**Kick-off: tracked bomb disposal robot**

Police bomb squads need a remote-controlled tracked robot with an arm and gripper. It goes to a suspect object, looks at it, and lifts or moves it while the officers stay back. We plan 60 a year.

**Transport.** Ready to travel, with the arm folded, it must fit a space 1,200 mm long, 600 mm wide and 900 mm high in the squads' vans. Four people carry it over obstacles, so it may weigh 125 kg at most.

**Handling.**
- Lift 10 kg straight ahead at 1.5 m or more from the arm's base pivot, and up to full stretch.
- Lift 10 kg to the side at 1 m from that pivot.
- Grip objects up to 200 mm across, and keep hold if power fails.

**Driving.** 1.5 m/s on level ground, a 20° ramp with the load drawn in, and a 150 mm kerb. It must turn on the spot on paving.

**Seeing.** The main camera looks from at least 600 mm above the floor.

**Power.** 25.9 V, to suit the squads' chargers. It runs 3 hours at a mean draw of 350 W. Batteries are changed by hand, without tools, with the arm folded.

**Control and safety.** Radio, with a cable link as an alternative. A stop button or a lost link must halt tracks and arm, even with one switching fault, and leave the cameras on.

**Environment.** Outdoors, IP65, −20 to 60 °C. It will be knocked, and a blow to the arm must not wreck a joint.

**Interfaces.** Squad accessories clamp on MIL-STD-1913 rails. Arm and turret need places for them.

**Maker.** A precision machine shop with a small assembly bench. At this volume it can carry one dedicated moulding tool, and two fitters build each robot with hand tools and a bench press.

# The design

**What tips it, and what turns it**

The hardest case is 10 kg at full stretch ahead. I aim for about 1.7 m from the shoulder, to have margin on 1.5 m. The shoulder sits 275 mm ahead of the middle of the wheelbase. If the front road wheel, at 228 mm, is the tipping edge, the load gives 10 × 1.75 = 17.5 kg m and I estimate the arm's own weight at about as much again. The rest of the robot, some 80 kg centred near the middle, holds back only 80 × 0.23 = 18 kg m. It falls over.

A longer fixed track would cure that but spoil turning. On paving with a friction of 0.7, a 110 kg robot on 456 mm of track needs 0.7 × 1,079 × 0.456 / 4 = 86 N m to spin, or 217 N per belt at a track spacing of 396 mm. With 650 mm on the ground it needs 310 N. My track drives give 22 N m at an 82.2 mm belt radius, which is 268 N continuous.

So each track gets a nose that swings through 52°. Raised, it leaves the short contact and meets a kerb with its idler axis 204 mm up. Lowered, it puts the idler practically on the floor at 422 mm. If the noses alone carried 120 kg, each drive would see 589 N × 0.155 m = 91 N m, against 140 allowed on average.

**Tracks**

Wheels would be simpler, but they lose the long footprint on kerbs. The belts are 70 mm wide with cleats and inner guide horns, driven by a 13-pocket sprocket at the rear. They are moulded rubber round an aramid band, and they take the one mould I am allowed. Eight pairs of road-wheel discs sit on four bogies that swing ±15° between stop posts, with dampers. Two springs push each idler out. It can move 14 mm back and 8 mm forward as the nose swings.

Each side has a 500 W gearmotor. At 210 rpm the belt runs at 1.8 m/s. On a 20° ramp, 120 kg needs 403 N, and the pair gives 535 N, which leaves 132 N for losses.

**An arm that folds three times**

Two links would each be about 680 mm. Folded straight back and forth from this shoulder, the hand would end 612 mm ahead of the middle. With the cable guide 600 mm behind, that breaks the 1,200 mm limit. Three links of 480, 545 and 340 mm fold as a Z and keep the hand over the hull. They lie on alternate sides of the middle plane, so each joint is a simple overlap. With 337 mm from wrist to jaw tips, the reach is 1.70 m.

The links are milled from 7075-T6 as open troughs with 3 mm covers. At 338 N m the upper arm's 4 × 68 mm walls, about 65 mm apart, carry some 19 MPa, and 37 when the clutch slips at 650 N m, against a yield of about 500.

**Joints**

A worm wheel inside a 96 mm elbow could have a radius of about 40 mm. The elbow's 207 N m would then put 5.2 kN on a few bronze teeth, with no hollow centre for wires. I use 160:1 strain wave sets on hollow shafts, each with a frameless motor, brake and encoder. One cartridge layout in three sizes serves eight axes.

The load alone puts 10 × 9.81 × 1.70 = 167 N m on the shoulder. With the arm I estimate 338 N m, against 281 allowed on average and 484 as a repeated peak. The elbow sees about 207 N m, against 140 and 229. Full stretch is therefore a lift and not a working pose, and the brakes must hold it, which their torque has yet to show. A size 32 drive would cure this at the elbow, but its 112 mm case does not go into a 96 mm link end. The motors must give 338/160 = 2.1 and 207/160 = 1.3 N m before losses, and have 2.9 and 1.8. That needs about 73% gear efficiency, which is doubtful at −20 °C: the gear maker's cold figures must show whether stronger motors are needed. The wrist sees 33 N m from the load, against 52.

On the pitch joints and noses, a steel plate under spring washers clamps the driven part between bronze linings. It is set to slip at 650, 330 and 160 N m by size, above each gear's repeated peak; its spread against the single-blow limit is to be worked out. The turret has no clutch, since the belts skid first, at about 200 N m with noses down and belts braked, against 484. The wrist roll has none either, which leaves it a weak spot.

The gripper's M10 × 1.5 screw has a lead angle of about 3°, so it locks by itself. Its nut swings two padded jaws to 254 mm between the tips. Holding 98 N on two pads at a friction of 0.4 takes 123 N. I expect about 400 N, still to be tested.

**Hull, power and stop**

A welded box would pull the bearing and drive seats out of line. Instead, two side plates milled from 22 mm carry all the running gear, and a folded 4 mm belly joins them. Brackets, wheels and housings are milled or turned. Covers with awkward shapes are printed in PA12, and flat lids and gaskets are laser cut, so none of these needs a tool.

Two packs hold 2 × 25.9 × 25 = 1,295 Wh, or 3.7 h at 350 W. They lie flat, one on the other, and come out sideways. Between the belt, about 226 mm up, and the folded arm at 290 there are 64 mm for a 57 mm pack. It fits, but needs a careful hand. So does the deck cover: it is 53 mm high over its handles and has 60 mm, and the foam pad under it can brush the belt.

Two contactors in series feed each side, one for each stop channel, and each channel has its own button contact and watchdog. Cameras and radio are fed separately. The track amplifiers cool through finned side lids.

**Wires, assembly and service**

Supply, CAN and the hand camera's coax run through the joints' bores, 15 mm wide and 12.5 in the wrist, as a loose loom. It is tied at mid travel, so it twists about 100° each way, and 135° in the wrist. Slip rings serve the endless wrist roll and camera pan. Motors, reducers, brakes, bearings, cameras, radio and batteries are bought.

The cartridges are built first on the bench, then each side plate with its wheels. The belt slides on sideways with the idler drawn back, and the outer discs close behind its horns. Belly, front deck and turret follow, and the arm grows outward with its loom. The rear deck then closes over plugged and tied wires. Mast, radio and packs finish it. For a belt change, a screw in each guide rod draws the idler back.

**Check against the brief**

- Size: met. It is 1,070 mm long with noses raised, 536 over the grips and about 816 over the antennas. Turned left, the camera reaches some 40 mm past the grips, which makes about 576 and still fits.
- Mass: 100 kg is the class figure and my sum is nearer 110. Under 125, shared by a grip at each corner; to be weighed.
- 10 kg ahead: reach met at 1.70 m. The lift is to be tested, for tipping with noses down and for motor heat. Within its limit for average torque the elbow lifts only about 4.4 kg at full stretch. Duty cycle and starting torque for 10 kg must be worked out; if they pass the limits, the elbow needs a wider end for a size 32 drive.
- 10 kg at 1 m to the side: to be tested. The load alone shifts the balance 10 × 1.07 / 120 = 89 mm; the arm's share in that pose has yet to be added. The controller keeps the centre of mass within 180 mm of the middle, and the wheels' edge is at 229. Even 3 kg at full stretch sideways would reach about 219, so the controller stops that move early.
- Grip: flat-sided objects of 200 mm fit between the tips, which open to 254. The pads then lean outward by about 24°, slightly more than a friction of 0.4 can hold, so they can slip out: missed. Missed for round ones of that size: the tips do not reach past their middle and push them out. Both need longer and more deeply hollowed jaws, which close behind a round object and open less far for a flat one. They cost grip force, and their shape has to be worked out so that the folded hand clears the radio and its antennas, and the elbow, with 229 − 207 = 22 N m left, stays under its peak limit. Holding without power is to be tested.
- Speed: met at 1.8 m/s. Ramp and turning are met on drive pull. The kerb is to be tested.
- Camera: met, with its tilt axis 714 mm up.
- Running time: met by calculation at 3.7 h with new, warm packs. Not shown at −20 °C, where cells may give less than the 81% that 3 h takes: their cold discharge curve must settle whether they need heating or more capacity, before a test. Voltage: met. Tool-free change: met, but with only about 7 mm of room under the folded arm.
- Radio: met. Cable link: met only with a separate spool, for which the robot has a socket and a guide. The stop has two channels, each to be tested on every robot.
- IP65 and temperature: to be tested. The hull has a port for a leak test.
- Blows: slip clutches on the pitch joints, slip torque to be tested. Missed for the wrist roll, where a hard twist at the gripper can damage the gear. It needs a slip clutch between its drive and the knuckle, set like the wrist pitch's; this may lengthen the hand, so the folded arm's room has to be checked.
- Rails: met, with five on arm, hand and turret.
- Tooling: met, with one mould for the belt. The accessory rails are cut from an extruded section of their own, whose die is a second tool but not a mould; the maker must agree to it, or mill them from bar. Assembly by two fitters with hand tools and a bench press isn't shown: press forces and hours are still to be reckoned.

The model that follows still has the short jaws and the rigid wrist roll, and I will not release it before both are changed.

design.py (build123d, millimetres) builds the pieces and their assembly, and ends with product, the parts list, where each made piece names the folder of its shop programs. Part 1 of 6:

FILE: design.py
"""Tracked bomb disposal robot: two belts with swinging noses, a turret, a three-link arm with wrist and gripper, a camera mast and a radio."""
import math
from collections import defaultdict, namedtuple
from functools import cache

from build123d import *


# x is forward, y left, z up. Side outlines are (x, z) points; a third number is that corner's radius.

# ---- Fits and screws
PRESS, RING_PRESS, BEARING_PRESS, BOND, SLIP, LEAD_IN = 0.05, 0.04, 0.012, 0.03, 0.04, 0.5
EDGE_BREAK = 0.3  # on square cut edges that a hand meets: small pieces are tumbled, and large ones are chamfered on the mill
PITCH = {3: 0.5, 4: 0.7, 5: 0.8, 6: 1, 8: 1.25, 10: 1.5, 12: 1.5}
TAP_DRILL = {3: 2.5, 4: 3.3, 5: 4.2, 6: 5, 8: 6.8, 10: 8.5, 12: 10.5}
CLEAR = {3: 3.4, 4: 4.5, 5: 5.5, 6: 6.6, 8: 9, 10: 11}
COUNTERBORE = {3: 6.5, 4: 7.8, 5: 9.5, 6: 11, 8: 14.5}
CAP_HEAD = {3: 5.5, 4: 7, 5: 8.5, 6: 10, 8: 13, 10: 16}
BUTTON_HEAD = {3: 5.7, 4: 7.6, 5: 9.5, 6: 10.5, 8: 14, 10: 17.5}
HEX_KEY = {3: 2.5, 4: 3, 5: 4, 6: 5, 8: 6, 10: 8}
SPRING_WASHER = {4: (9, 1), 5: (11, 1.2), 6: (14, 1.5)}  # DIN 6796
GASKET, GASKET_SEAT, GASKET_LAND, NARROW_LAND, GASKET_LIP = 2, 1.35, 2, 1.4, 1.5  # closed-cell foam, squeezed by a third
SMALL_KEY = {3: 2, 4: 2.5, 5: 3, 6: 4, 8: 5, 10: 6}
SEALING_WASHER = (3.05, 6.4, 1)  # bore, outside and thickness of a bonded seal for M3

# ---- Joint drive cartridges, named by their strain wave size; z = 0 is the face that seats in the link
Drive = namedtuple("Drive", "case_d case_h case_pcd case_n case_m case_screw out_d out_h out_pcd out_m out_n can_d stator_d rotor_d stator_h shaft_d tube_d tube_bore "
                            "bearing_d brake_d brake_pcd sunk wall floor spigot_d clutch_d guide_screw")
DRIVE = {
    32: Drive(112, 49, 102, 16, 5, 65, 88, 8, 58, 6, 8, 92, 85, 58, 32, 25, 18, 15, 37, 80, 52, 12, 17, 6, 76, 92, (55, 12)),
    25: Drive(86, 38, 78, 16, 4, 50, 68, 8, 44, 5, 8, 70, 66, 45, 32, 25, 18, 15, 37, 62, 46, 0, 14, 5, 59, 72, (42, 12)),
    20: Drive(70, 33, 63, 8, 3, 45, 54, 5, 36, 4, 6, 56, 50, 31, 20, 20, 15, 12.5, 32, 50, 40, 12, 12, 4, 48, 58, (34.5, 3.5)),
}
DRIVE_RATIO, SHAFT_FLAT, END_TURNS, ROTOR_BEARING_W, BRAKE_H, ENCODER_H, LEAD_HOLE = 160, 0.7, 3, 7, 11, 7, 7
FLANGE, STATOR_FRONT, WAVE_SEAT, FRONT_BEARING, RING_GROOVE, CODE_RING, CODE_SEATS = 4, 1.5, 5, 16, (0.8, 1.3), 2.2, (0.3, 3.5)
LINING, PLATE_T, TUBE_HEAD, GUIDE_T, GUIDE_GAP, SEAL_H, SEAL_WALL = 1, 4, 4, 3, 0.3, 4, 2
PILOT_H, CLUTCH_DOWEL_D, CLUTCH_DOWEL_HALF = 3, 5, 6
CLUTCH_DOWEL_SEAT, CLUTCH_DOWEL_HOLE = CLUTCH_DOWEL_D - 0.01, CLUTCH_DOWEL_D + 0.1  # pressed into the plate, sliding in the output
SLEW_D, SLEW_H, SLEW_PCD, SLEW_SCREWS, SLEW_OUT_D, SLEW_OUT_PCD, SLEW_RIM = 142, 24, 132, 12, 100, 62, 15  # the turret's reducer has a larger bearing
SERVO_BOARD, POWER_BOARD, BOARD_T, BOARD_BOSS, BOARD_EDGE, BOARD_CORNER, BOARD_PAD = (96, 44), (78, 224), 1.6, 3.5, 4, 3, 8.2
BUS_FUSE, FUSE_PEG = (17, 79), 2.4

# ---- The nets on each kind of plug, from pin 1 on
VOLTS, CABLE_D, COAX_D, PAIR_D, BUS_D = 25.9, 5, 1.4, 2, 5.6
BUS_PINS = ["VM", "VM", "VM", "CANH", "GND", "GND", "GND", "CANL"]
MOTOR_PINS, BRAKE_PINS, ENCODER_PINS = ["U", "V", "W"], ["VM_BRAKE", "BRAKE"], ["+3V3", "GND", "SCK", "MISO", "CS_MOTOR", "CS_JOINT"]
COMPUTER_PINS = ["+12V_PC", "GND", "CANH", "CANL", "HEAD_P", "HEAD_N", "RADIO_P", "RADIO_N", "TETHER_P", "TETHER_N"]
SAFETY_PINS, STOP_PINS = ["PRECHARGE", "READY_B", "PULSE_B", "RESET", "PULSE_A", "READY_A", "RIGHT_WELD", "LEFT_WELD"], ["ON", "RUN_A", "ON", "RUN_B"]
MAST_PINS, RADIO_PINS, AMPLIFIER_PINS = ["+12V_HEAD", "GND", "CANH", "CANL", "HEAD_P", "HEAD_N"], ["+12V_RADIO", "GND", "RADIO_P", "RADIO_N"], ["CANH", "CANL", "GND", "ENABLE"]
TETHER_PINS, GAUGE_PINS, PAYLOAD_PINS = ["+12V_TETHER", "GND", "TETHER_P", "TETHER_N"], ["CANH", "CANL"], ["VM_PAYLOAD", "GND", "CANH", "CANL"]

# ---- Hull
HULL_IN, HULL_WEB, HULL_OUT, HULL_TOP, HULL_FLOOR = 128, 140, 150, 205, 76
HULL_LINE = [(-412, HULL_TOP), (-412, 82), (-385, 55), (-322, 55), (-290, HULL_FLOOR), (292, HULL_FLOOR), (345, 129), (345, HULL_TOP)]
BELLY_T, BELLY_BEND, SEAM_Y = 4, 6, 134
BELLY_SCREWS = [("x", -412, -1, (110, 175)), ("z", 55, -1, (-340,)), ("z", HULL_FLOOR, -1, (-230, -90, 90, 200)), ("x", 345, 1, (165,))]
DECK_T, DECK_JOINT, DECK_OPENING = 6, 30, (-256, 2, -104, 104)
REAR_DECK_X, FRONT_DECK_X = (-400, -310, -190, -80, 16), (46, 150, 250, 318)
DECK_TOP, FRONT_DECK_TOP, FRONT_FLANGE = HULL_TOP + DECK_T, 246, 213
HATCH, HATCH_T = (50, 118, -56, 56), 3
HATCH_SCREWS = [(x, y) for x in (55, 113) for y in range(-50, 51, 25)] + [(x, y) for x in (74, 94) for y in (-51, 51)]
BEAM, BEAM_UNDER, DECK_GAP = (8, 49), 187, 0.5
BEAM_SCREWS, LAP_SCREWS = [(43, y) for y in range(-72, 73, 48)], [(18.5, y) for y in (-102, -66, 0, 66, 102)]
COVER, COVER_SEAT, COVER_TOP, COVER_STEP = (-268, 26, -126, 126), 213, 227, 219
T_SCREWS, LATCHES = [(17, -34), (17, 34)], [(-268, -45), (-268, 45)]
LATCH_SCREWS = [(-12, -12), (-12, 12)]
HANDLE_AT, HANDLE_FEET = (-107, 104), [(0, 27, 35), (-99, 8, 16)]
STOP_BUTTON, MAIN_SWITCH, RADIO_GLAND, MAST_GLAND = (-392, 0), (-336, -10), (-296, -104), (-372, 112)
CHARGE_SOCKET, TETHER_SOCKET, VENT, TEST_PORT, DECK_FLANK, TOW_EYES, BOW_CAMERA = (-385, 55), (-335, 76), (110, 226), (238, 226), 112, [(-138, 145), (138, 145)], (0, 172)
BATTERY, BATTERY_FLOOR, BATTERY_H, BATTERY_KEY, BATTERY_OUTLET = (-250, -30, -95, 95), 86, 57, 22, 36
BATTERY_STRAP, BATTERY_STRAP_Y = (140, 18, 2), 81
GUIDE_TOP, GUIDE_FLARE, GUIDE_LEG = 199, (5, 12, 8.5), 36  # the flare behind, ahead and at the sides
BATTERY_TRAY_SCREWS = [(x, y) for x in (-195, -85) for y in (-102, 102)]
TRAY, TRAY_TOP = (-25, 166, -116, 116), 81
TRAY_SCREWS = [(x, s * y) for x, y in ((-20.5, 45), (84, 36)) for s in (1, -1)]  # under the deck cover and the hatch, so that the tray comes out through the battery bay
POWER_AT, COMPUTER_AT, COMPUTER = (23, 0), (108, 163), (76, 56, 44)
COMPUTER_SCREWS = [(x, y) for x in (-30, 30) for y in (-32, 32)]
HULL_BOARDS = [(116, -80), (116, 0), (116, 80)]
SIDE_BOX = [(-62, 134), (-62, 172), (-35, 188), (35, 188), (62, 172), (62, 134), (35, 110), (-35, 110)]
SIDE_BOX_ROOM, SIDE_BOX_Y, SIDE_LID_Y, SIDE_BOX_Z = (-48, 48, 124, 176), 208, 224, 150
SIDE_BOX_SCREWS = [(s * x, z) for x, z in ((32, 182), (56, 168), (56, 136), (32, 116)) for s in (1, -1)]
AMPLIFIER, AMPLIFIER_SCREWS = (70, 42, 24), [(-39, 0), (39, 0)]
BRACKET_T, GRIP_D, GRIP_COLLAR, GRIP_LENGTH, GRIP_SPIGOT = 8, 25, 31, 110, 18
PAYLOAD_PCD, PAYLOAD_FLANGE = 28, 5.7
FRONT_GRIP, REAR_GRIP, PAYLOAD_TUBE = (408, 300), (-432, 279), (-322, 255)
FRONT_BRACKET_SCREWS, REAR_BRACKET_SCREWS = [(300, 190), (332, 190)], [(-384, 189), (-338, 189), (-292, 189)]
TETHER_SCREWS, TETHER_TIP, TETHER_RISE, TETHER_T = [(-431, 205), (-449, 196)], (-556, 236), 14, 20

# ---- Running gear
TRACK_Y, BELT_W, BELT_T, CLEAT_H, HORN_H, HORN_W, CORD, CARCASS_T = 198, 70, 8, 7, 11, 20, 2.2, 1.2
CARCASS_COVER, CARCASS_PIN, MUD_SLOT, MUD_SLOT_DEPTH = 2, 1, (4.5, 11), 4
SPROCKET, SPROCKET_R, SPROCKET_TEETH = (-356, 105), 80, 13
HUB_PCD, HUB_CAP_PCD, MOTOR_PCD, SPROCKET_BEARINGS, HUB_FACE = 46, 76, 78, (147, 185), 214
WHEEL_R, WHEEL_GAP, WHEEL_FACE, WHEEL_DISH, CARRIER, AXLE_D, AXLE_HALF = 38, 11, 31, 27, 10, 12, 22
WHEEL_Z = WHEEL_R + BELT_T + CLEAT_H
BOGIES, BOGIE_ARM, BOGIE_DROP, BOGIE_EAR = [(-156, 95), (156, 95)], 72, 95 - WHEEL_Z, 36
DAMPER_PIN, DAMPER_Y, DAMPER_SHORT, DAMPER_LONG = (72, 150), 215, 66, 82
BOGIE_SWING, STOP_RADIUS, STOP_PEG, AXLE_COLLAR, BEARING_FLANGE = 15, 33, 12, 2, 2
BOGIE_SCREWS, WHEEL_SPOKES = [(s * x, z) for x, z in ((14, 14), (14, -14), (36, -19)) for s in (1, -1)], 5
ROLLERS, ROLLER_PCD, STUB_SPIGOT = [(-230, 159), (233, 192)], 37, 16
NOSE, NOSE_LENGTH, NOSE_RISE, NOSE_SWING = (267, 124), 170, 28, 52
NOSE_BLOCK, NOSE_CROSSBAR, NOSE_RODS, IDLER_TRAVEL, ROD_D, JACK_LENGTH = 52, (106, 128), (-15, 15), (-14, 8), 14, 30
SLEEVE_D, SLEEVE_BACK, SPRING_SEAT, ROD_SEAT, WIPER = 20, 22, 54, 16, (17.5, 3)
NOSE_SEAT, NOSE_FACE, NOSE_HUB_FACE, NOSE_HUB_D, NOSE_CUP, NOSE_PCD, NOSE_ROOT_T, NOSE_LEADS = 137, 145, 158, 102, 74, 92, 4, 225
SPRING_D, SPRING_WIRE, SPRING_FREE, SPRING_COILS = 29, 4, 66, 6

# ---- Turret and arm
TURRET_X, TURRET_FACE, TURRET_UNDER, TURRET_TOP, TURRET_RIGHT, TURRET_LEFT, CHEEK_T = 205, 232, 249, 263, -89, 83, 10
SHOULDER, ELBOW, KNEE, WRIST = (275, 328), (-205, 338), (330, 440), (-10, 440)
LINK_IN, LINK_OUT, LINK_WALL, LINK_COVER, CAP_H = 2, 70, 4, 3, 7
BOARD_FLOOR, TURRET_WALL = LINK_IN + LINK_WALL + BOARD_BOSS, LINK_IN + DRIVE[32].sunk + DRIVE[32].wall
TURRET_LINE = [(123, TURRET_TOP), (99, 324), (225, 384), (240, 388), (305, 388), (335, 358), (335, 298), (300, TURRET_TOP)]
TURRET_SCREWS = [(127, 269), (107, 321), (170, 351), (246, 382), (303, 382), (329, 355), (329, 301), (297, 269), (230, 269)]
TURRET_FEET, TURRET_FLOOR = [(x, y) for x in (145, 248) for y in (-42, -77)], 275
TURRET_DOWELS, DOWEL_D, DOWEL_HALF = [(135, -15), (263, -59)], 10, 8
TURRET_ROOM = [(126, TURRET_FLOOR), (116, 319), (226, 371), (226, TURRET_FLOOR)]
TURRET_WAY, TURRET_RISER, CAMERA_WAY = (197, 213, -66, -20), (205, -58), (222, 256)
TURRET_LID_SCREWS, CHEEK_SCREWS = [(150, 14), (170, 66), (236, 66)], [(152, 256), (190, 256), (250, 256)]
SILL, SILL_SCREWS, SILL_FOOT, CABLE_BLOCK, BLOCK_T = (128, 141.5, TURRET_TOP, 286), [(137, 273), (134, 281.5)], (134.5, 14), (200, 238, 250, 272), 4
BLOCK_SCREWS, PAYLOAD_SOCKET, ARM_VENT_Y = [(207, 265), (231, 266)], (0.62, -70), -57
TURRET_BOARD, TURRET_RAIL, POD_AT, POD_W, POD_DIP = (172, 307), (156, 314), (281, 343), 44, 25
POD_SCREWS, POD_NOSE_SCREWS, POD_CAMERA_HALF, POD_GRILLE = [(-30, 0), (-4, 8)], [(61, 13), (61, -13), (45, -13)], 16, (21, 0)
CAP_LINE = [(-48, -20), (-48, 20), (-20, 48), (70, 48), (76, 40), (76, 21), (58, 16), (58, -16), (76, -21), (76, -40), (70, -48), (-20, -48)]
CAP_SCREWS = [(x, s * z) for x, z in ((-42, 17), (-17, 42), (64, 42)) for s in (1, -1)]
SHOULDER_CAP_LINE = [(-78, 58), (59, 58, 58), (59, -58, 58), (-10, -58), (-40, -8), (-78, 8)]
SHOULDER_CAP_SCREWS, SHOULDER_LOBE_SCREWS = [(-68, 53), (0, 54), (47, 27), (47, -27), (24, -48.5), (0, -54)], [(-71, 15), (-37, -6)]
ROUND_CAP_D, ROUND_CAP_PCD, CAP_WINDOW, CAP_GASKET_D = 82, 72, 60, 65.6
CAP_SEAT_D, CAP_SEAT, CAP_LEAST_WALL = 9, 3, 1
# Link outlines, the channels in them and their cover screws, each from the link's first axis
UPPER_LINE = [(-528, -10), (-528, 30), (-500, 58), (-408, 58), (-393, 45), (-200, 35), (-110, 60), (60, 60, 60), (60, -60, 60), (-25, -60), (-85, -54), (-125, -38), (-393, -24), (-408, -38), (-500, -38)]
UPPER_ROOM = [(-432, -18), (-432, 41), (-393, 41), (-200, 31), (-110, 56), (-78, 56), (-78, -49), (-125, -34)]
UPPER_SCREWS = [(-335, 37), (-240, 32), (-140, 46), (-76, -50), (-150, -32), (-240, -27), (-335, -22)]
MIDDLE_LINE = [(-48, -20), (-48, 20), (-20, 48), (72, 48), (87, 35), (245, 35), (413, 113), (450, 150), (555, 150), (583, 122), (583, 82), (555, 54), (432, 54), (243, -34), (87, -34), (72, -48), (-20, -48)]
MIDDLE_ROOM = [(46, -30), (46, 31), (246, 31), (415, 110), (438, 133), (489, 133), (489, 71), (445, 71), (431, 58), (242, -30)]
MIDDLE_SCREWS = [(175, 30), (275, 43), (400, 101), (412, 50), (275, -14), (175, -29)]
FORE_LINE = [(48, -20), (48, 20), (20, 48), (-72, 48), (-87, 35), (-290, 35), (-305, 42), (-382, 42, 42), (-382, -42, 42), (-305, -42), (-290, -35), (-87, -35), (-72, -48), (20, -48)]
FORE_ROOM = [(-48, -31), (-302, -31), (-302, 31), (-48, 31)]
FORE_SCREWS = [(-170, -30), (-275, -30), (-275, 30), (-170, 30)]
MIDDLE_BOARDS, FORE_BOARD = [(116, 0, 0), (340, 45, 205)], (-232, 0, 0)  # x, z and heading
UPPER_RAIL, MIDDLE_RAIL, FORE_RAIL = (-295, 6), (152, 0), (-174, 36)
GUARD_SCREWS, GUARD_T = [(-258, 20), (-235, 20)], 3
# MIL-STD-1913 accessory rail
RAIL_LENGTH, RAIL_FOOT, RAIL_SLOT, RAIL_PITCH, RAIL_SLOTS = 88, 3, 5.3, 10, 7
RAIL_HALF = [(19, 0), (19, RAIL_FOOT), (7.8, RAIL_FOOT), (7.8, 6), (10.6, 8.8), (10.6, 9.4), (8, 12)]
RAIL_SCREWS = [(x, y) for x in (-34, 34) for y in (-14.5, 14.5)]
BUMPER = (82, 52, 2)

# ---- Hand: z runs from the wrist axis to the jaws, y is up
ROLL_Y, KNUCKLE_FACE, KNUCKLE_OUT, ROLL_FACE, ROLL_SEAT = -46, 40, -86, 48, 90
ROLL_FLANGE_SCREWS = [(x, y) for x in (-33, 33) for y in (-35, 35)]
HAND_D, HAND_BORE, HAND_END, HAND_FLAT, HAND_TOP, HAND_RAIL = 84, 68, 183, 30, 38, 132
HAND_WINDOW, HAND_COVER_SCREWS, HAND_COVER_START, HAND_STEP = (20, 105, 6.5), [(y, z) for y in (-25, 25) for z in (110, 166)], 57, 103
HAND_COVER_BED = 0.6  # of neutral-cure silicone
ROLL_CLOCK, ROLL_DRIVER, ROLL_DRIVER_Z, ROLL_RING = 22.5, (39, 48, -12, 12), (62, 96), (-26, -20, 5)
PALM_FRONT, PALM_PCD, PALM_FORK, PALM_FLAT, GRIP_MOTOR_PCD, GRIP_MOTOR_D, GRIP_MOTOR_BACK = 199, 76, (20, 27.5), 40, 35, 58, 144
JAW_PIVOT, JAW_LENGTH, JAW_OPEN, JAW_W, PAD_T, PAD_LENGTH, TRUNNION_D, SCREW_D, SCREW_START, SCREW_END = (24, 231), 106, 42, 20, 3, 26, 10, 10, HAND_END + 12, 260
JAW_PIN_END, PALM_TIP, TIP_PAD, STOP_WASHER = -PALM_FORK[1] - 0.2, SCREW_END + 4.5, 8, (15, 1.2)
JAW_VEE = [(PAD_T - JAW_PIVOT[0], JAW_LENGTH - TIP_PAD), (-2, 75), (-10, 40)]  # the hooked tip closes behind a pipe

# ---- Mast, head and radio
MAST, MAST_D, MAST_WALL, MAST_SEAT, MAST_SPRINGS = (-316, 186), 50, 5, 43, [(-19, 0), (19, 0)]
FOOT_TOP, SOCKET_Z, MAST_Z, MAST_CROSS_SCREWS, MAST_OUTLET, HEAD_Z = 296, (332, 376), (348, 474), (364, 464), 418, 480
CLAMP_W, CLAMP_SCREWS, CLAMP_JAW = 44, [(-11, -22), (11, -22)], 12
HEAD_PAN, HEAD_HALF, NECK_FACE, TILT_AXIS, CAMERA_DIP = -17, 42, -2, (55, 234), 6
HEAD_LINE = [(-40, 0), (-40, 166), (-10, 166), (34, 262, 26), (84, 262, 26), (84, 216, 20), (41, 178), (41, 0)]
HEAD_ROOM = [(-33, 7), (-33, 159), (-5, 159), (39, 258, 22), (80, 258, 22), (80, 218, 17), (34, 181), (34, 7)]
NECK_SCREWS = [(16, 212), (56, 197)]
HEAD_SCREWS = [(-35, 5), (-36.5, 85), (-35, 161), (37.5, 85), (36, 5), *NECK_SCREWS]
SPEAKER_Z, WIDE_CAMERA_Z, SERVO_PCD, SERVO_OUT_PCD, SERVO_WALL, SERVO_BORE, SERVO_H = 87, 142, 37, 21, 7, 12.5, 21
CAMERA_BOX, CAMERA_W = (-62, 38, -28, 28), 60
CAMERA_SCREWS, ZOOM_SCREWS, ZOOM_Y = [(x, z) for x in (-57, 33) for z in (-23, 23)], [(-20, 38), (15, 38)], 38
RADIO, RADIO_X, RADIO_WALL, RADIO_PLATE_T = (-142, -52, 253, 367), (-464, -388), 13, 8
RADIO_LID_SCREWS, RADIO_SIDE_SCREWS = [(y, z) for y in (-136, -58) for z in (259, 361)], [(-451, 305), (-409, 305)]
RADIO_MOUNT_SCREWS, RADIO_BOX_SCREWS = [(-186, 270), (-186, 294)], [(y, z) for y in (-128, -88) for z in (302, 324)]
RADIO_SCREWS, RADIO_OUTLET = [(-100, 275), (-100, 335)], (-72, 279)
ANTENNAS, ANTENNA_LENGTH, ANTENNA_SPLAY = [(-447, -120, -102), (-416, -74, 0)], 450, 5


# ==== Features that the pieces share

WAY = {"x": Vector(1, 0, 0), "y": Vector(0, 1, 0), "z": Vector(0, 0, 1)}


def point(axis, at, spot):
    """The point at that place along the axis, with spot as its other two coordinates."""
    u, v = spot[:2]
    return Vector({"x": (at, u, v), "y": (u, at, v), "z": (u, v, at)}[axis])


def along(origin, z, x=None):
    """A place whose z, and if given whose x, point those ways."""
    z = Vector(z)
    return Location(Plane(origin, x_dir=x or ((0, 1, 0) if abs(z.X) > 0.5 else (1, 0, 0)), z_dir=z))


def polar(r, degrees, centre=(0, 0)):
    return centre[0] + r * math.cos(math.radians(degrees)), centre[1] + r * math.sin(math.radians(degrees))


def circle_of(count, pcd, centre=(0, 0), first=None):
    """Spots on a pitch circle; they straddle the first axis unless told otherwise."""
    first = 180 / count if first is None else first
    return [polar(pcd / 2, first + 360 * k / count, centre) for k in range(count)]


def shifted(spots, to, degrees=0):
    """Spots turned about their origin and carried to another."""
    return [(*polar(p[1], degrees + 90, polar(p[0], degrees, to)), *p[2:]) for p in spots]


def less(a, b):
    return a[0] - b[0], a[1] - b[1]


def outline(points, r=0):
    """A polygon with rounded corners."""
    corners, ends = [Vector(*p[:2]) for p in points], []
    with BuildSketch(mode=Mode.PRIVATE) as sketch:
        with BuildLine():
            for k, corner in enumerate(corners):
                radius = points[k][2] if len(points[k]) > 2 else r
                back, on = (corners[k - 1] - corner).normalized(), (corners[(k + 1) % len(corners)] - corner).normalized()
                half = math.acos(back.dot(on)) / 2
                ends.append([corner + way * radius / math.tan(half) for way in (back, on)])
                if radius:
                    ThreePointArc(ends[k][0], corner + (back + on).normalized() * (radius / math.sin(half) - radius), ends[k][1])
            for k in range(len(ends)):
                if (ends[k - 1][1] - ends[k][0]).length > 1e-6:
                    Line(ends[k - 1][1], ends[k][0])
        make_face()
    return sketch.sketch


def oblong(u0, u1, v0, v1, r=0, grow=0):
    return outline([(u0 - grow, v0 - grow), (u1 + grow, v0 - grow), (u1 + grow, v1 + grow), (u0 - grow, v1 + grow)], r)


def centred(length, width, r=0, at=(0, 0)):
    return oblong(at[0] - length / 2, at[0] + length / 2, at[1] - width / 2, at[1] + width / 2, r)


def discs(d, spots=((0, 0),)):
    with BuildSketch(mode=Mode.PRIVATE) as sketch:
        with Locations(*[tuple(s[:2]) for s in spots]):
            Circle(d / 2)
    return sketch.sketch


def pad(sketches, axis, a, b, mode=Mode.ADD):
    """Extrudes sketches along an axis, from a to b."""
    plane = {"x": Plane.YZ.offset(a), "y": Plane.XZ.offset(-a), "z": Plane.XY.offset(a)}[axis]
    faces = [plane * f for s in (sketches if isinstance(sketches, list) else [sketches]) for f in s.faces()]
    extrude(faces, amount=abs(b - a), dir=WAY[axis] * math.copysign(1, b - a), mode=mode)


def pocket(sketches, axis, a, b):
    pad(sketches, axis, a, b, Mode.SUBTRACT)


def trim(sketch, axis, a, b):
    pad(sketch, axis, a, b, Mode.INTERSECT)


def turned(profile, mode=Mode.ADD):
    """Revolves (diameter, z) points about z; a third number is a chamfer on that corner."""
    corners, points = [Vector(p[0] / 2, p[1]) for p in profile], []
    for k, corner in enumerate(corners):
        beside = (corners[k - 1], corners[(k + 1) % len(corners)])
        points += [corner + (other - corner).normalized() * profile[k][2] for other in beside] if len(profile[k]) > 2 else [corner]
    return revolve(Plane.XZ * outline([(p.X, p.Y) for p in points]), Axis.Z, mode=mode)


def ring(bore, outside, z0, z1, mode=Mode.ADD):
    turned([(bore, z0), (outside, z0), (outside, z1), (bore, z1)], mode)


def sink(profile, axis, a, b, spots):
    """Holes of a turned profile, whose depths count from the mouth at a toward b."""
    tool = turned([(0, 0), *profile, (0, profile[-1][1])], Mode.PRIVATE)
    add([along(point(axis, a, spot), WAY[axis] * math.copysign(1, b - a)) * tool.solid() for spot in spots], mode=Mode.SUBTRACT)


def holes(d, axis, a, b, spots=((0, 0),)):
    sink([(d, 0), (d, abs(b - a))], axis, a, b, spots)


def tapped(m, axis, a, b, spots=((0, 0),)):
    """Blind threads from a to b, with the tap drill's run-out under them."""
    depth = abs(b - a)
    sink([(m, 0), (m, depth), (TAP_DRILL[m], depth), (TAP_DRILL[m], depth + 2 * PITCH[m])], axis, a, b, spots)


def seat(d, axis, a, b, spots=((0, 0),)):
    """A fitting bore with a lead-in at a."""
    sink([(d + 2 * LEAD_IN, 0), (d, LEAD_IN), (d, abs(b - a))], axis, a, b, spots)


def counterbored(m, axis, a, floor, b, spots, d=None):
    d = d or COUNTERBORE[m]
    sink([(d, 0), (d, abs(floor - a)), (CLEAR[m], abs(floor - a)), (CLEAR[m], abs(b - a))], axis, a, b, spots)


def countersunk(m, axis, a, b, spots=((0, 0),)):
    sink([(2.25 * m, 0), (CLEAR[m], (2.25 * m - CLEAR[m]) / 2), (CLEAR[m], abs(b - a))], axis, a, b, spots)


def plugged(m, axis, a, b, spots):
    """Blind threads with a countersink for the screw that blanks them."""
    sink([(2.25 * m, 0), (m, 0.625 * m)], axis, a, b, spots)
    tapped(m, axis, a, b, spots)


def bevel(part, axis, at, size):
    """Chamfers the rim of the largest face at that place along the axis."""
    level = [f for f in part.faces().filter_by(Axis((0, 0, 0), WAY[axis])) if abs(f.center().dot(WAY[axis]) - at) < 1e-4]
    chamfer(max(level, key=lambda f: f.area).outer_wire().edges(), size)


def with_bosses(room, screws, boss=5):
    """A clockwise channel outline that bends round a boss for each cover screw."""
    points = []
    for start, end in zip(room, room[1:] + room[:1]):
        a, edge = Vector(*start[:2]), Vector(*less(end, start))
        way = edge.normalized()
        inward = Vector(way.Y, -way.X)
        points.append(start)
        for run, off in sorted(((Vector(*s) - a).dot(way), (Vector(*s) - a).dot(inward)) for s in screws):
            if 0 < run < edge.length and abs(off) < boss:
                high = off + boss * math.sqrt(2)
                before, tip, after = a + way * (run - high), a + way * run + inward * high, a + way * (run + high)
                points += [(before.X, before.Y), (tip.X, tip.Y, min(boss, high * 0.8)), (after.X, after.Y)]
    return points


def widened(shape, by):
    with BuildSketch(mode=Mode.PRIVATE) as sketch:
        add(shape)
        offset(amount=by)
    return sketch.sketch


def gasket_seat(opening, axis, face, way, land=GASKET_LAND):
    """A step round an opening in a face that looks that way. The lid seats on the metal beyond it."""
    pocket(widened(opening, land), axis, face, face - way * GASKET_SEAT)


def gasket(opening, axis, face, way, land=GASKET_LAND):
    """Drawn at its free thickness, on the floor of its step."""
    floor = face - way * GASKET_SEAT
    with BuildPart() as p:
        pad(widened(opening, land - 0.1) - widened(opening, -GASKET_LIP), axis, floor, floor + way * GASKET)
    return p.part


def drive_room(size):
    return DRIVE[size].can_d + 8 - 2 * (size == 20)


def clutch_room(size):
    return DRIVE[size].clutch_d + 4


def board_holes(size, at=(0, 0), degrees=0):
    return shifted([(i * (size[0] / 2 - BOARD_EDGE), j * (size[1] / 2 - BOARD_EDGE)) for i in (-1, 1) for j in ((-1, 0, 1) if size == POWER_BOARD else (-1, 1))], at, degrees)


def board_seats(boards, floor, way):
    """A cross-shaped relief in a channel's floor under each servo board; it leaves a tapped pad at each corner."""
    u, v = SERVO_BOARD[0] / 2, SERVO_BOARD[1] / 2
    quarter = [(u - BOARD_PAD, v + 0.5), (u - BOARD_PAD, v - BOARD_PAD, 2), (u + 0.5, v - BOARD_PAD)]
    cross = [(i * c[0], j * c[1], *c[2:]) for i, j in ((1, 1), (1, -1), (-1, -1), (-1, 1)) for c in quarter[::i * j]]
    for x, z, heading in boards:
        pocket(outline(shifted(cross, (x, z), heading), 6.5), "y", floor, floor - way * BOARD_BOSS)
        tapped(3, "y", floor, floor - way * 5, board_holes(SERVO_BOARD, (x, z), heading))


def drive_seat(size, centre, way, rim):
    """Where a cartridge sits in its link: the bore for the can, its threads and the room behind."""
    d, face = DRIVE[size], way * seat_face(size)
    if d.sunk:
        seat(d.case_d + 1, "y", way * LINK_IN, face, [centre])
    holes(drive_room(size), "y", rim, face + way * d.wall, [centre])
    seat(d.can_d, "y", face, face + way * d.wall, [centre])
    tapped(d.case_m, "y", face, face + way * (d.case_screw - FLANGE - d.case_h + 1.5), circle_of(d.case_n, d.case_pcd, centre))


def clutch_seat(size, centre, way, rim, ahead=1):
    """The driven end of a link: a cup over the reducer, with a seal's gland in its mouth and a floor that the clutch grips."""
    d, face, ledge = DRIVE[size], way * (output_face(size) - seat_face(size) + LINING), way * guide_ledge(size)
    seat(d.case_d + 2 * SEAL_WALL, "y", way * LINK_IN, way * (LINK_IN + SEAL_H + LEAD_IN), [centre])
    holes(d.case_d + 1, "y", way * LINK_IN, face, [centre])
    holes(clutch_room(size), "y", rim, face + way * d.floor, [centre])
    seat(d.spigot_d, "y", face + way * d.floor, face, [centre])
    tapped(3, "y", ledge, ledge - way * 6, shifted(guide_screws(size), centre, 90 - 90 * ahead))


def seat_face(size):
    return LINK_IN + DRIVE[size].sunk


def clutch_stack(size):
    return DRIVE[size].floor + 2 * LINING + PLATE_T


def guide_ledge(size):
    return output_face(size) - seat_face(size) + clutch_stack(size) + GUIDE_GAP


def guide_screws(size):
    x, y = DRIVE[size].guide_screw
    return [(x, -y), (x, y)]


def output_face(size):
    d = DRIVE[size]
    return FLANGE + d.case_h + d.out_h


def can_back(size):
    return -(DRIVE[size].stator_h + ROTOR_BEARING_W + 1)


def encoder_back(size):
    return can_back(size) - BRAKE_H - ENCODER_H


def stator_stack(size):
    """Back and front of the stator's iron."""
    return STATOR_FRONT - DRIVE[size].stator_h + END_TURNS, STATOR_FRONT - END_TURNS


def lead_radius(size):
    return DRIVE[size].stator_d / 2 - 4.8


# ==== Standard parts

def hex_socket(key, top, depth):
    pocket(outline(circle_of(6, key / math.cos(math.radians(30)))), "z", top, top - depth)


@cache
def make_screw(kind, m, length):
    shank = [(0, -length), (m, -length, 0.12 * min(m, 5))]
    with BuildPart() as p:
        if kind == "Cap":  # ISO 4762
            turned(shank + [(m, 0), (CAP_HEAD[m], 0), (CAP_HEAD[m], m, 0.1 * m), (0, m)])
            hex_socket(HEX_KEY[m], m, 0.55 * m)
        elif kind == "Washer":  # ISO 4762 on a captive conical spring washer, which is drawn flat
            wide, thick = SPRING_WASHER[m]
            turned([(0, thick - length), (m, thick - length, 0.5), (m, 0), (wide, 0), (wide, thick), (CAP_HEAD[m], thick), (CAP_HEAD[m], thick + m, 0.1 * m), (0, thick + m)])
            hex_socket(HEX_KEY[m], thick + m, 0.55 * m)
        elif kind == "Button":  # ISO 7380
            head = BUTTON_HEAD[m]
            turned(shank + [(m, 0), (head, 0), (head, 0.1 * m), (0.85 * head, 0.29 * m), (0.66 * head, 0.44 * m), (0.42 * head, 0.55 * m), (0, 0.55 * m)])
            hex_socket(SMALL_KEY[m], 0.55 * m, 0.33 * m)
        else:  # ISO 10642
            turned(shank + [(m, -0.62 * m), (2.24 * m, 0), (0, 0)])
            hex_socket(SMALL_KEY[m], 0, 0.44 * m)
    return p.part


@cache
def make_ring(bore, outside, height):
    """A bearing ring, bush or seal."""
    with BuildPart() as p:
        ring(bore, outside, 0, height)
    return p.part


@cache
def make_lip_seal(shaft):
    """Drawn free: its lip reaches into the shaft and its back into the gland."""
    back = shaft + 2 * SEAL_WALL + 0.2
    with BuildPart() as p:
        turned([(shaft + 1.2, 0), (back, 0, 0.3), (back, SEAL_H, 0.3), (shaft + 1.2, SEAL_H), (shaft - 0.4, SEAL_H / 2 + 0.3), (shaft - 0.4, SEAL_H / 2 - 0.3)])
    return p.part


@cache
def make_snap_ring(shaft):
    root = shaft - RING_GROOVE[0]
    with BuildPart() as p:
        ring(root, root + 3.5, 0.03, RING_GROOVE[1] - 0.03)
        pocket(oblong(0, 20, -1.5, 1.5), "z", 0, RING_GROOVE[1])
    return p.part


@cache
def make_dowel(d, half):
    with BuildPart() as p:  # ISO 8734
        turned([(0, -half), (d + BEARING_PRESS, -half, 0.08 * d), (d + BEARING_PRESS, half, 0.08 * d), (0, half)])
    return p.part


@cache
def make_grommet():
    with BuildPart() as p:
        turned([(COAX_D, -7), (8, -7, 1), (8, 0), (11, 0), (11, 2, LEAD_IN), (COAX_D, 2)])
    return p.part


@cache
def make_fuse_holder():
    with BuildPart() as p:
        pad(centred(24, 16, 2), "z", 0, 14)
    return p.part


@cache
def make_coax_coupler():
    with BuildPart() as p:
        pad(centred(13, 13, 2), "z", 0, 4)
        pad(discs(8, [(0, 7)]), "x", -11, 11)
    return p.part


@cache
def make_circlip():
    with BuildPart() as p:  # DIN 471
        ring(23.9, 30, 0, 1.2)
        pad(discs(5, [(14.5, -4), (14.5, 4)]), "z", 0, 1.2)
        pocket(oblong(0, 20, -1.2, 1.2), "z", 0, 1.2)
        holes(2, "z", 0, 1.2, [(14.5, -4), (14.5, 4)])
    return p.part


@cache
def make_gland():
    with BuildPart() as p:
        turned([(0, -8), (12, -8), (12, 5.5), (16.7, 5.5), (16.7, 16), (15.9, 17), (12, 22), (0, 22)])
        pad(outline(circle_of(6, 17.3, first=0)), "z", 0, 3.5)
        holes(CABLE_D, "z", -8, 22)
    return p.part


@cache
def make_tie_mount():
    with BuildPart() as p:
        pad(centred(13, 13, 2), "z", 0, 1.5)
        pad(centred(9, 5), "z", 1.5, 5)
        pocket(oblong(-2.5, 2.5, 1.5, 3.5), "y", -3, 3)
    return p.part


@cache
def make_board(size):
    with BuildPart() as p:
        pad(centred(*size, BOARD_CORNER), "z", 0, BOARD_T)
        holes(3.2, "z", 0, BOARD_T, board_holes(size))
    return p.part


def make_servo_board():
    return make_board(SERVO_BOARD)


@cache
def make_power_board():
    with BuildPart() as p:
        add(make_board(POWER_BOARD))
        holes(FUSE_PEG, "z", 0, BOARD_T, [(BUS_FUSE[0], s * BUS_FUSE[1]) for s in (1, -1)])
    return p.part


# ==== Drive cartridge

@cache
def make_motor_can(size):
    """The rear bearing goes in from behind, and the brake's face holds it against the shoulder."""
    d, back, shoulder = DRIVE[size], can_back(size), stator_stack(size)[0]
    floor, bore, stop = shoulder - END_TURNS - 1, d.bearing_d + 0.01, back + ROTOR_BEARING_W
    with BuildPart() as p:
        turned([(d.stator_d, FLANGE, LEAD_IN), (d.case_d, FLANGE), (d.case_d, 0), (d.can_d - SLIP, 0), (d.can_d - SLIP, back, 1), (bore, back, LEAD_IN),
                (bore, stop), (d.bearing_d - 4, stop), (d.bearing_d - 4, floor), (d.stator_d - 2, floor), (d.stator_d - 2, shoulder), (d.stator_d, shoulder)])
        holes(CLEAR[d.case_m], "z", FLANGE, 0, circle_of(d.case_n, d.case_pcd))
        holes(3, "z", back, floor, circle_of(3, d.brake_pcd))
        holes(LEAD_HOLE, "z", back, floor, [(lead_radius(size), 0)])
    return p.part


@cache
def make_rotor_shaft(size):
    """From behind: seats for code ring, brake hub, fixed bearing and rotor; a collar; seats for wave generator and floating bearing."""
    d, back, collar, (less_d, wide) = DRIVE[size], can_back(size), stator_stack(size)[1], RING_GROOVE
    tight, easy, root, thick = d.shaft_d + 0.01, d.shaft_d - SLIP, d.shaft_d - less_d, d.shaft_d + 2
    code, front = back - BRAKE_H - CODE_SEATS[0], FRONT_BEARING + ROTOR_BEARING_W
    end, tip, code_seat = code - CODE_RING - 0.5, front + 3, d.shaft_d - 2 + RING_PRESS
    with BuildPart() as p:
        turned([(d.tube_d + 1, end), (code_seat, end, 0.3), (code_seat, code), (easy, code), (easy, back - wide), (root, back - wide), (root, back), (tight, back),
                (tight, back + ROTOR_BEARING_W), (thick - BOND, back + ROTOR_BEARING_W), (thick - BOND, collar), (thick + 3, collar), (thick + 3, WAVE_SEAT),
                (thick - 0.01, WAVE_SEAT), (thick - 0.01, FRONT_BEARING - 0.2), (tight, FRONT_BEARING - 0.2), (tight, front), (root, front), (root, front + wide),
                (easy, front + wide), (easy, tip, LEAD_IN), (d.tube_d + 1, tip)])
        for seat_d, z0, z1 in ((d.shaft_d, end, back - 0.5), (thick, WAVE_SEAT + 1, FRONT_BEARING)):  # flats for brake hub and wave generator
            pocket(oblong(-10, 10, z0, z1), "x", seat_d / 2 - SHAFT_FLAT, seat_d)
    return p.part


def tube_head(size, play=0):
    """The wire tube's head, with two flats along x."""
    d = DRIVE[size]
    return discs(d.tube_d + 4 + play) & centred(d.tube_d + 6, d.tube_d + 1 + play)


@cache
def make_wire_tube(size):
    """It is free in the reducer's output and keyed to the driven link, so its code ring gives the link's true angle after a slip."""
    d, code, face = DRIVE[size], can_back(size) - BRAKE_H - CODE_SEATS[1], output_face(size)
    end, top, code_seat = encoder_back(size) + 0.5, face + TUBE_HEAD, d.tube_d - 1 + RING_PRESS
    with BuildPart() as p:
        turned([(d.tube_bore, end), (code_seat, end, 0.2), (code_seat, code), (d.tube_d - SLIP, code), (d.tube_d - SLIP, face), (d.tube_d + 4, face),
                (d.tube_d + 4, top, LEAD_IN), (d.tube_bore, top, LEAD_IN)])
        for way in (1, -1):
            pocket(oblong(-15, 15, face, top), "y", way * (d.tube_d + 1) / 2, way * d.tube_d)
    return p.part


@cache
def make_wire_guide(size):
    """Screwed to the driven link: it holds the wire tube's flats, and leads the wires out through a bell mouth. z = 0 is the output's face."""
    d, under = DRIVE[size], clutch_stack(size) + GUIDE_GAP
    (x, y), hub, top = d.guide_screw, d.tube_d + 8, under + GUIDE_T
    with BuildPart() as p:
        pad(discs(hub), "z", GUIDE_GAP, top)
        pad(outline([(0, -hub / 2 + 1, 0), (x - 9, -y - 3.8), (x + 3.8, -y - 3.8), (x + 3.8, y + 3.8), (x - 9, y + 3.8), (0, hub / 2 - 1, 0)], 3.8), "z", under, top)
        pocket(tube_head(size, GUIDE_GAP), "z", 0, TUBE_HEAD)
        sink([(hub - 3, 0), (hub - 8, 2.5), (d.tube_bore, 7), (d.tube_bore, top)], "z", top, 0, [(0, 0)])
        holes(CLEAR[3], "z", top, under, guide_screws(size))
    return p.part


@cache
def make_tube_bush(size):
    """Keeps the twisting wires off the wire tube's thin rim."""
    d, end = DRIVE[size], encoder_back(size) + 0.5
    with BuildPart() as p:
        turned([(d.tube_bore - 1, end - 1, 0.7), (d.tube_d, end - 1, 0.3), (d.tube_d, end), (d.tube_bore - SLIP, end), (d.tube_bore - SLIP, end + 4), (d.tube_bore - 1, end + 4, 0.3)])
    return p.part


def clutch_screw_seat(size):
    m = DRIVE[size].out_m
    return clutch_stack(size) - m - SPRING_WASHER[m][1]


def clutch_pilot(size):
    return DRIVE[size].out_pcd - DRIVE[size].out_m - 3


def clutch_dowels(size):
    d = DRIVE[size]
    return circle_of(d.out_n // 2, d.spigot_d - 9, first=360 / d.out_n)


@cache
def make_clutch_plate(size):
    """Its spigot stops short of the output, so the screws' spring washers press the link's floor between two linings.

    They are set so that sizes 32, 25 and 20 slip at 650, 330 and 160 N m, short of what the gears bear in a blow.
    The pilot centres plate and link in the output, and the dowels take the plate's half of the torque; both slide endwise, and the screws only pull.
    That half is 9.7 kN at most on the dowels' circle, and one dowel alone bears 15.
    """
    d, top, pilot = DRIVE[size], clutch_stack(size), clutch_pilot(size) - SLIP
    with BuildPart() as p:
        turned([(d.tube_d + 9, -PILOT_H), (pilot, -PILOT_H, LEAD_IN), (pilot, 0.3), (d.spigot_d - SLIP, 0.3, LEAD_IN), (d.spigot_d - SLIP, top - PLATE_T),
                (d.clutch_d, top - PLATE_T), (d.clutch_d, top, 1), (d.tube_d + 9, top, LEAD_IN)])
        holes(CLUTCH_DOWEL_SEAT, "z", top, 0, clutch_dowels(size))
        counterbored(d.out_m, "z", top, clutch_screw_seat(size), 0, circle_of(d.out_n, d.out_pcd), SPRING_WASHER[d.out_m][0] + 0.5)
    return p.part


@cache
def make_clutch_lining(size):
    d = DRIVE[size]
    with BuildPart() as p:
        ring(d.spigot_d + 0.4, d.clutch_d, 0, LINING)
    return p.part


def case_inside(size, output_d):
    """The bore of a reducer's case, from its top down to the spigot that centres the motor."""
    d = DRIVE[size]
    top, bore, gear = FLANGE + d.case_h, output_d + 0.1, d.out_d + 0.1
    race = [(bore, top), (bore, top - 3), (bore + 3, top - 3), (bore + 3, top - 15), (gear, top - 15)]
    return race + [(gear, FLANGE + 0.5), (d.out_d - 7.8, FLANGE + 0.5), (d.out_d - 7.8, FLANGE - 2), (d.stator_d - SLIP, FLANGE - 2, LEAD_IN), (d.stator_d - SLIP, FLANGE)]


def output_inside(size, output_d):
    """A reducer's output, from the wire bore in its face round to the top of its race; it has the seat of the rotor's floating bearing."""
    d, seat_end = DRIVE[size], FRONT_BEARING + ROTOR_BEARING_W + 1
    top, bore = FLANGE + d.case_h, d.bearing_d + 0.02
    return [(d.tube_d, output_face(size)), (d.tube_d, seat_end + 3), (d.shaft_d + 6, seat_end + 3), (d.shaft_d + 6, seat_end), (bore, seat_end), (bore, FRONT_BEARING + 0.1, LEAD_IN),
            (d.out_d - 7.8, FRONT_BEARING + 0.1), (d.out_d - 7.8, WAVE_SEAT), (d.out_d, WAVE_SEAT), (d.out_d, top - 14.95), (output_d + 3, top - 14.95), (output_d + 3, top - 3.05), (output_d, top - 3.05)]


@cache
def make_reducer_case(size):
    d = DRIVE[size]
    top = FLANGE + d.case_h
    with BuildPart() as p:
        turned(case_inside(size, d.out_d) + [(d.case_d, FLANGE), (d.case_d, top, LEAD_IN)])
        holes(CLEAR[d.case_m], "z", top, FLANGE, circle_of(d.case_n, d.case_pcd))
    return p.part


@cache
def make_reducer_output(size):
    d, face, pilot = DRIVE[size], output_face(size), clutch_pilot(size)
    floor = face - PILOT_H - 0.5
    with BuildPart() as p:
        turned(output_inside(size, d.out_d) + [(d.out_d, face, LEAD_IN), (pilot, face, LEAD_IN), (pilot, floor), (d.tube_d + 8, floor), (d.tube_d + 8, face)])
        holes(CLUTCH_DOWEL_HOLE, "z", face, face - CLUTCH_DOWEL_HALF - 1, clutch_dowels(size))
        holes(d.out_m, "z", face, face - 12, circle_of(d.out_n, d.out_pcd))
    return p.part


@cache
def make_turret_reducer_case():
    d = DRIVE[32]
    top = FLANGE + d.case_h
    with BuildPart() as p:
        turned(case_inside(32, SLEW_OUT_D) + [(d.case_d, FLANGE), (d.case_d, top - SLEW_H), (SLEW_D, top - SLEW_H), (SLEW_D, top, LEAD_IN)])
        holes(d.case_m, "z", FLANGE, FLANGE + 12, circle_of(d.case_n, d.case_pcd))
        holes(CLEAR[5], "z", top, top - SLEW_H, circle_of(SLEW_SCREWS, SLEW_PCD))
    return p.part


@cache
def make_turret_reducer_output():
    """Its rim centres the turret, and the deck's seal runs on it."""
    d, face = DRIVE[32], output_face(32)
    with BuildPart() as p:
        turned(output_inside(32, SLEW_OUT_D) + [(SLEW_OUT_D, face + SLEW_RIM, 1), (d.out_d, face + SLEW_RIM, LEAD_IN), (d.out_d, face)])
        holes(d.out_m, "z", face, face - 12, circle_of(d.out_n, SLEW_OUT_PCD))
    return p.part


def flat_in_bore(bore, z0, z1):
    pad(discs(bore + 1) & oblong(bore / 2 - SHAFT_FLAT + BOND, bore, -10, 10), "z", z0, z1)


@cache
def make_wave_generator(size):
    d = DRIVE[size]
    with BuildPart() as p:
        ring(d.shaft_d + 2, d.out_d - 8, WAVE_SEAT, FRONT_BEARING - 1)
        ring(d.shaft_d + 2, d.shaft_d + 3.7, WAVE_SEAT, FRONT_BEARING)
        flat_in_bore(d.shaft_d + 2, WAVE_SEAT + 1.5, FRONT_BEARING - 1)
    return p.part


@cache
def make_stator(size):
    d = DRIVE[size]
    with BuildPart() as p:
        ring(d.rotor_d + 1, d.stator_d - SLIP, *stator_stack(size))
        ring(d.rotor_d + 3, d.stator_d - 3, STATOR_FRONT - d.stator_h, STATOR_FRONT)
    return p.part


@cache
def make_rotor(size):
    d = DRIVE[size]
    with BuildPart() as p:
        ring(d.shaft_d + 2, d.rotor_d, *stator_stack(size))
    return p.part


def lead_notch(size, z0, z1):
    pocket(oblong(lead_radius(size) - 3.5, 60, -4, 4, 3), "z", z0, z1)

@cache
def make_brake(size):
    d, back = DRIVE[size], can_back(size)
    with BuildPart() as p:
        ring(d.shaft_d + 7, d.brake_d, back - BRAKE_H, back)
        ring(d.shaft_d, d.brake_pcd - 8, back - 4.2, back - 1.8, Mode.SUBTRACT)
        holes(CLEAR[3], "z", back, back - BRAKE_H, circle_of(3, d.brake_pcd))
        lead_notch(size, back, back - BRAKE_H)
    return p.part


@cache
def make_brake_disc(size):
    """It floats on the shaft's flat."""
    d, back = DRIVE[size], can_back(size)
    with BuildPart() as p:
        ring(d.shaft_d, d.shaft_d + 3, back - BRAKE_H + 1, back - 1.6)
        ring(d.shaft_d, d.brake_pcd - 9, back - 4, back - 2)
        flat_in_bore(d.shaft_d, back - BRAKE_H + 1, back - 1.6)
    return p.part


@cache
def make_encoder(size):
    d, top = DRIVE[size], can_back(size) - BRAKE_H
    with BuildPart() as p:
        turned([(d.shaft_d + 8, top), (d.brake_pcd + 8, top), (d.brake_pcd + 8, top - ENCODER_H), (d.tube_d + 1, top - ENCODER_H), (d.tube_d + 1, top - 6), (d.shaft_d + 8, top - 6)])
        holes(CLEAR[3], "z", top, top - ENCODER_H, circle_of(3, d.brake_pcd))
        lead_notch(size, top, top - ENCODER_H)
    return p.part


# ==== Hull

def side_plate(s):
    """The ribbed hull wall on the left (s = 1) or right (s = -1)."""
    inside, web, out, nose = s * HULL_IN, s * HULL_WEB, s * HULL_OUT, DRIVE[25]
    panels = [[(-300, 174), (-256, 174), (-250, 142), (-206, 116), (-206, 84), (-288, 84), (-300, 80)],
              [(-208, 197), (-72, 197), (-72, 178), (-142, 122), (-170, 122), (-208, 160)],
              [(-106, 84), (-106, 131), (-88, 146), (-72, 128), (-42, 102), (42, 102), (72, 128), (88, 146), (106, 131), (106, 84)],
              [(72, 197), (152, 197), (152, 128), (138, 124), (72, 178)], [(160, 197), (210, 197), (212, 150), (176, 122), (160, 128)]]
    with BuildPart() as p:
        pad(outline([(*HULL_LINE[0], 0), *HULL_LINE[1:4], (*HULL_LINE[4], BELLY_BEND + BELLY_T), *HULL_LINE[5:-1], (*HULL_LINE[-1], 0)], BELLY_BEND + 1), "y", inside, out)
        pocket([outline(panel, 6.5) for panel in panels], "y", out, web)
        pocket(oblong(*SIDE_BOX_ROOM, 9, -3), "y", out, inside)
        seat(62, "y", out, s * SPROCKET_BEARINGS[0], [SPROCKET])
        seat(42, "y", inside, out, [SPROCKET])
        holes(CLEAR[6], "y", out, inside, circle_of(6, MOTOR_PCD, SPROCKET))
        seat(nose.case_d + 0.1, "y", inside, s * NOSE_SEAT, [NOSE])
        holes(nose.out_d + 1, "y", inside, out, [NOSE])
        seat(nose.case_d + 2 * SEAL_WALL, "y", out, s * (NOSE_FACE + LEAD_IN), [NOSE])
        holes(nose.case_d - 2, "y", out, s * (NOSE_FACE - LEAD_IN), [NOSE])
        holes(nose.case_m, "y", s * NOSE_SEAT, out, circle_of(nose.case_n, nose.case_pcd, NOSE))
        seat(STUB_SPIGOT, "y", out, out - s * 9, BOGIES + ROLLERS + STOP_POSTS)
        holes(CLEAR[8], "y", out, inside, BOGIES + ROLLERS + STOP_POSTS)
        tapped(4, "y", out, out - s * 11, SIDE_BOX_SCREWS)
        tapped(8, "x", HULL_LINE[0][0], HULL_LINE[0][0] + 15, [TOW_EYES[s > 0]])
        if s > 0:
            tapped(3, "y", inside, inside + 7, shifted(COMPUTER_SCREWS, COMPUTER_AT))
        tapped(6, "y", out, out - s * 14, FRONT_BRACKET_SCREWS + REAR_BRACKET_SCREWS)
        tapped(5, "z", HULL_TOP, HULL_TOP - 12, [(x, s * SEAM_Y) for x in REAR_DECK_X + FRONT_DECK_X])
        for axis, at, way, places in BELLY_SCREWS:
            tapped(5, axis, at, at - way * 10, seam_spots(axis, places, (s,)))
    return p.part


def seam_spots(axis, places, sides=(1, -1)):
    return [(s * SEAM_Y, v) if axis == "x" else (v, s * SEAM_Y) for v in places for s in sides]


@cache
def make_left_side_plate():
    return side_plate(1)


@cache
def make_right_side_plate():
    return side_plate(-1)


def belly_turns():
    """Degrees by which the belly turns at each bend; positive is toward the inside."""
    headings = [math.degrees(math.atan2(b[1] - a[1], b[0] - a[0])) for a, b in zip(HULL_LINE, HULL_LINE[1:])]
    return [(a, b - a) for a, b in zip(headings, headings[1:])]


@cache
def make_belly():
    inner, outer = [(*HULL_LINE[0], 0)], [(HULL_LINE[0][0] - BELLY_T, HULL_TOP, 0)]
    for corner, (heading, turn) in zip(HULL_LINE[1:], belly_turns()):
        inner.append((*corner, BELLY_BEND + BELLY_T * (turn < 0)))
        outer.append((*polar(BELLY_T / math.cos(math.radians(turn / 2)), heading + turn / 2 - 90, corner), BELLY_BEND + BELLY_T * (turn > 0)))
    with BuildPart() as p:
        pad(outline(inner + [(*HULL_LINE[-1], 0), (HULL_LINE[-1][0] + BELLY_T, HULL_TOP, 0)] + outer[::-1]), "y", -HULL_OUT, HULL_OUT)
        for axis, at, way, places in BELLY_SCREWS:
            holes(6, axis, at, at + way * BELLY_T, seam_spots(axis, places))
        holes(CLEAR[8], "x", HULL_LINE[0][0], HULL_LINE[0][0] - BELLY_T, TOW_EYES)
        holes(4, "z", HULL_FLOOR, HULL_FLOOR - BELLY_T, TRAY_SCREWS + BATTERY_TRAY_SCREWS)
        holes(12, "x", HULL_LINE[-1][0], HULL_LINE[-1][0] + BELLY_T, [BOW_CAMERA])
    return p.part


def deck_outline(joint, end):
    """Square at the joint between the decks, and rounded at the hull's end."""
    half = HULL_OUT - 0.5
    return outline([(joint, -half), (end, -half, 3), (end, half, 3), (joint, half)])


@cache
def make_rear_deck():
    with BuildPart() as p:
        pad(deck_outline(DECK_JOINT - DECK_GAP, HULL_LINE[0][0] - BELLY_T), "z", HULL_TOP, DECK_TOP)
        pocket(oblong(*DECK_OPENING, 10), "z", HULL_TOP, DECK_TOP)
        holes(CLEAR[5], "z", DECK_TOP, HULL_TOP, seam_spots("z", REAR_DECK_X) + LAP_SCREWS)
        holes(22, "z", DECK_TOP, HULL_TOP, [STOP_BUTTON, MAIN_SWITCH, CHARGE_SOCKET])  # M22x1.5
        holes(12, "z", DECK_TOP, HULL_TOP, [RADIO_GLAND, MAST_GLAND, TETHER_SOCKET])
        holes(CLEAR[6], "z", DECK_TOP, HULL_TOP, T_SCREWS)
        holes(4, "z", DECK_TOP, HULL_TOP, [spot for latch in LATCHES for spot in shifted(LATCH_SCREWS, latch)])
    return p.part


@cache
def make_deck_beam():
    """Both decks lap it and are screwed to it on sealant. The cover's hand screws end in its blind threads."""
    with BuildPart() as p:
        pad(oblong(*BEAM, 0.1 - HULL_IN, HULL_IN - 0.1), "z", BEAM_UNDER, HULL_TOP)
        pocket(oblong(DECK_JOINT - 3, BEAM[1], -HULL_IN, HULL_IN), "z", BEAM_UNDER, HULL_TOP - DECK_T)
        holes(CLEAR[5], "z", HULL_TOP, BEAM_UNDER, BEAM_SCREWS)
        tapped(5, "z", HULL_TOP, HULL_TOP - 12, LAP_SCREWS)
        tapped(6, "z", HULL_TOP, HULL_TOP - 13, T_SCREWS)
    return p.part


def hatch_mouth():
    return oblong(*HATCH, 9, -10), "z", FRONT_DECK_TOP - HATCH_T, 1


def make_hatch_gasket():
    return gasket(*hatch_mouth())


@cache
def make_front_deck():
    d, axis = DRIVE[32], [(TURRET_X, 0)]
    ceiling = TURRET_FACE - d.out_h
    with BuildPart() as p:
        pad(outline([(36, -84), (36, 84), (64, DECK_FLANK), (262, DECK_FLANK), (316, 58), (316, -58), (262, -DECK_FLANK), (64, -DECK_FLANK)], 12), "z", FRONT_FLANGE, FRONT_DECK_TOP)
        bevel(p, "z", FRONT_DECK_TOP, 8)
        pad(deck_outline(DECK_JOINT, HULL_LINE[-1][0] + BELLY_T), "z", HULL_TOP, FRONT_FLANGE)
        pocket([oblong(52, 127, -92, 92, 11), oblong(135, 256, 77, 100, 11), oblong(135, 256, -100, -77, 11), oblong(282, 305, -56, 56, 11)], "z", HULL_TOP, FRONT_DECK_TOP - 11)
        pocket(oblong(*HATCH, 6.5, 0.5), "z", FRONT_DECK_TOP, FRONT_DECK_TOP - HATCH_T)
        pocket(hatch_mouth()[0], "z", FRONT_DECK_TOP, HULL_TOP)
        gasket_seat(*hatch_mouth())
        tapped(3, "z", FRONT_DECK_TOP - HATCH_T, FRONT_DECK_TOP - HATCH_T - 5.8, HATCH_SCREWS)
        seat(SLEW_D + 0.1, "z", HULL_TOP, ceiling, axis)
        holes(SLEW_OUT_D + 1, "z", ceiling, FRONT_DECK_TOP, axis)
        seat(SLEW_OUT_D + 2 * SEAL_WALL, "z", FRONT_DECK_TOP, FRONT_DECK_TOP - SEAL_H - LEAD_IN, axis)
        tapped(5, "z", ceiling, ceiling + 12.5, circle_of(SLEW_SCREWS, SLEW_PCD, axis[0]))
        tapped(5, "z", HULL_TOP, HULL_TOP + 11.5, BEAM_SCREWS)
        holes(12, "y", DECK_FLANK, DECK_FLANK - 25, [VENT, TEST_PORT])
        holes(CLEAR[5], "z", FRONT_FLANGE, HULL_TOP, seam_spots("z", FRONT_DECK_X))
    return p.part


@cache
def make_hatch():
    with BuildPart() as p:
        pad(oblong(*HATCH, 6), "z", 0, HATCH_T)
        holes(CLEAR[3], "z", 0, HATCH_T, HATCH_SCREWS)
    return p.part
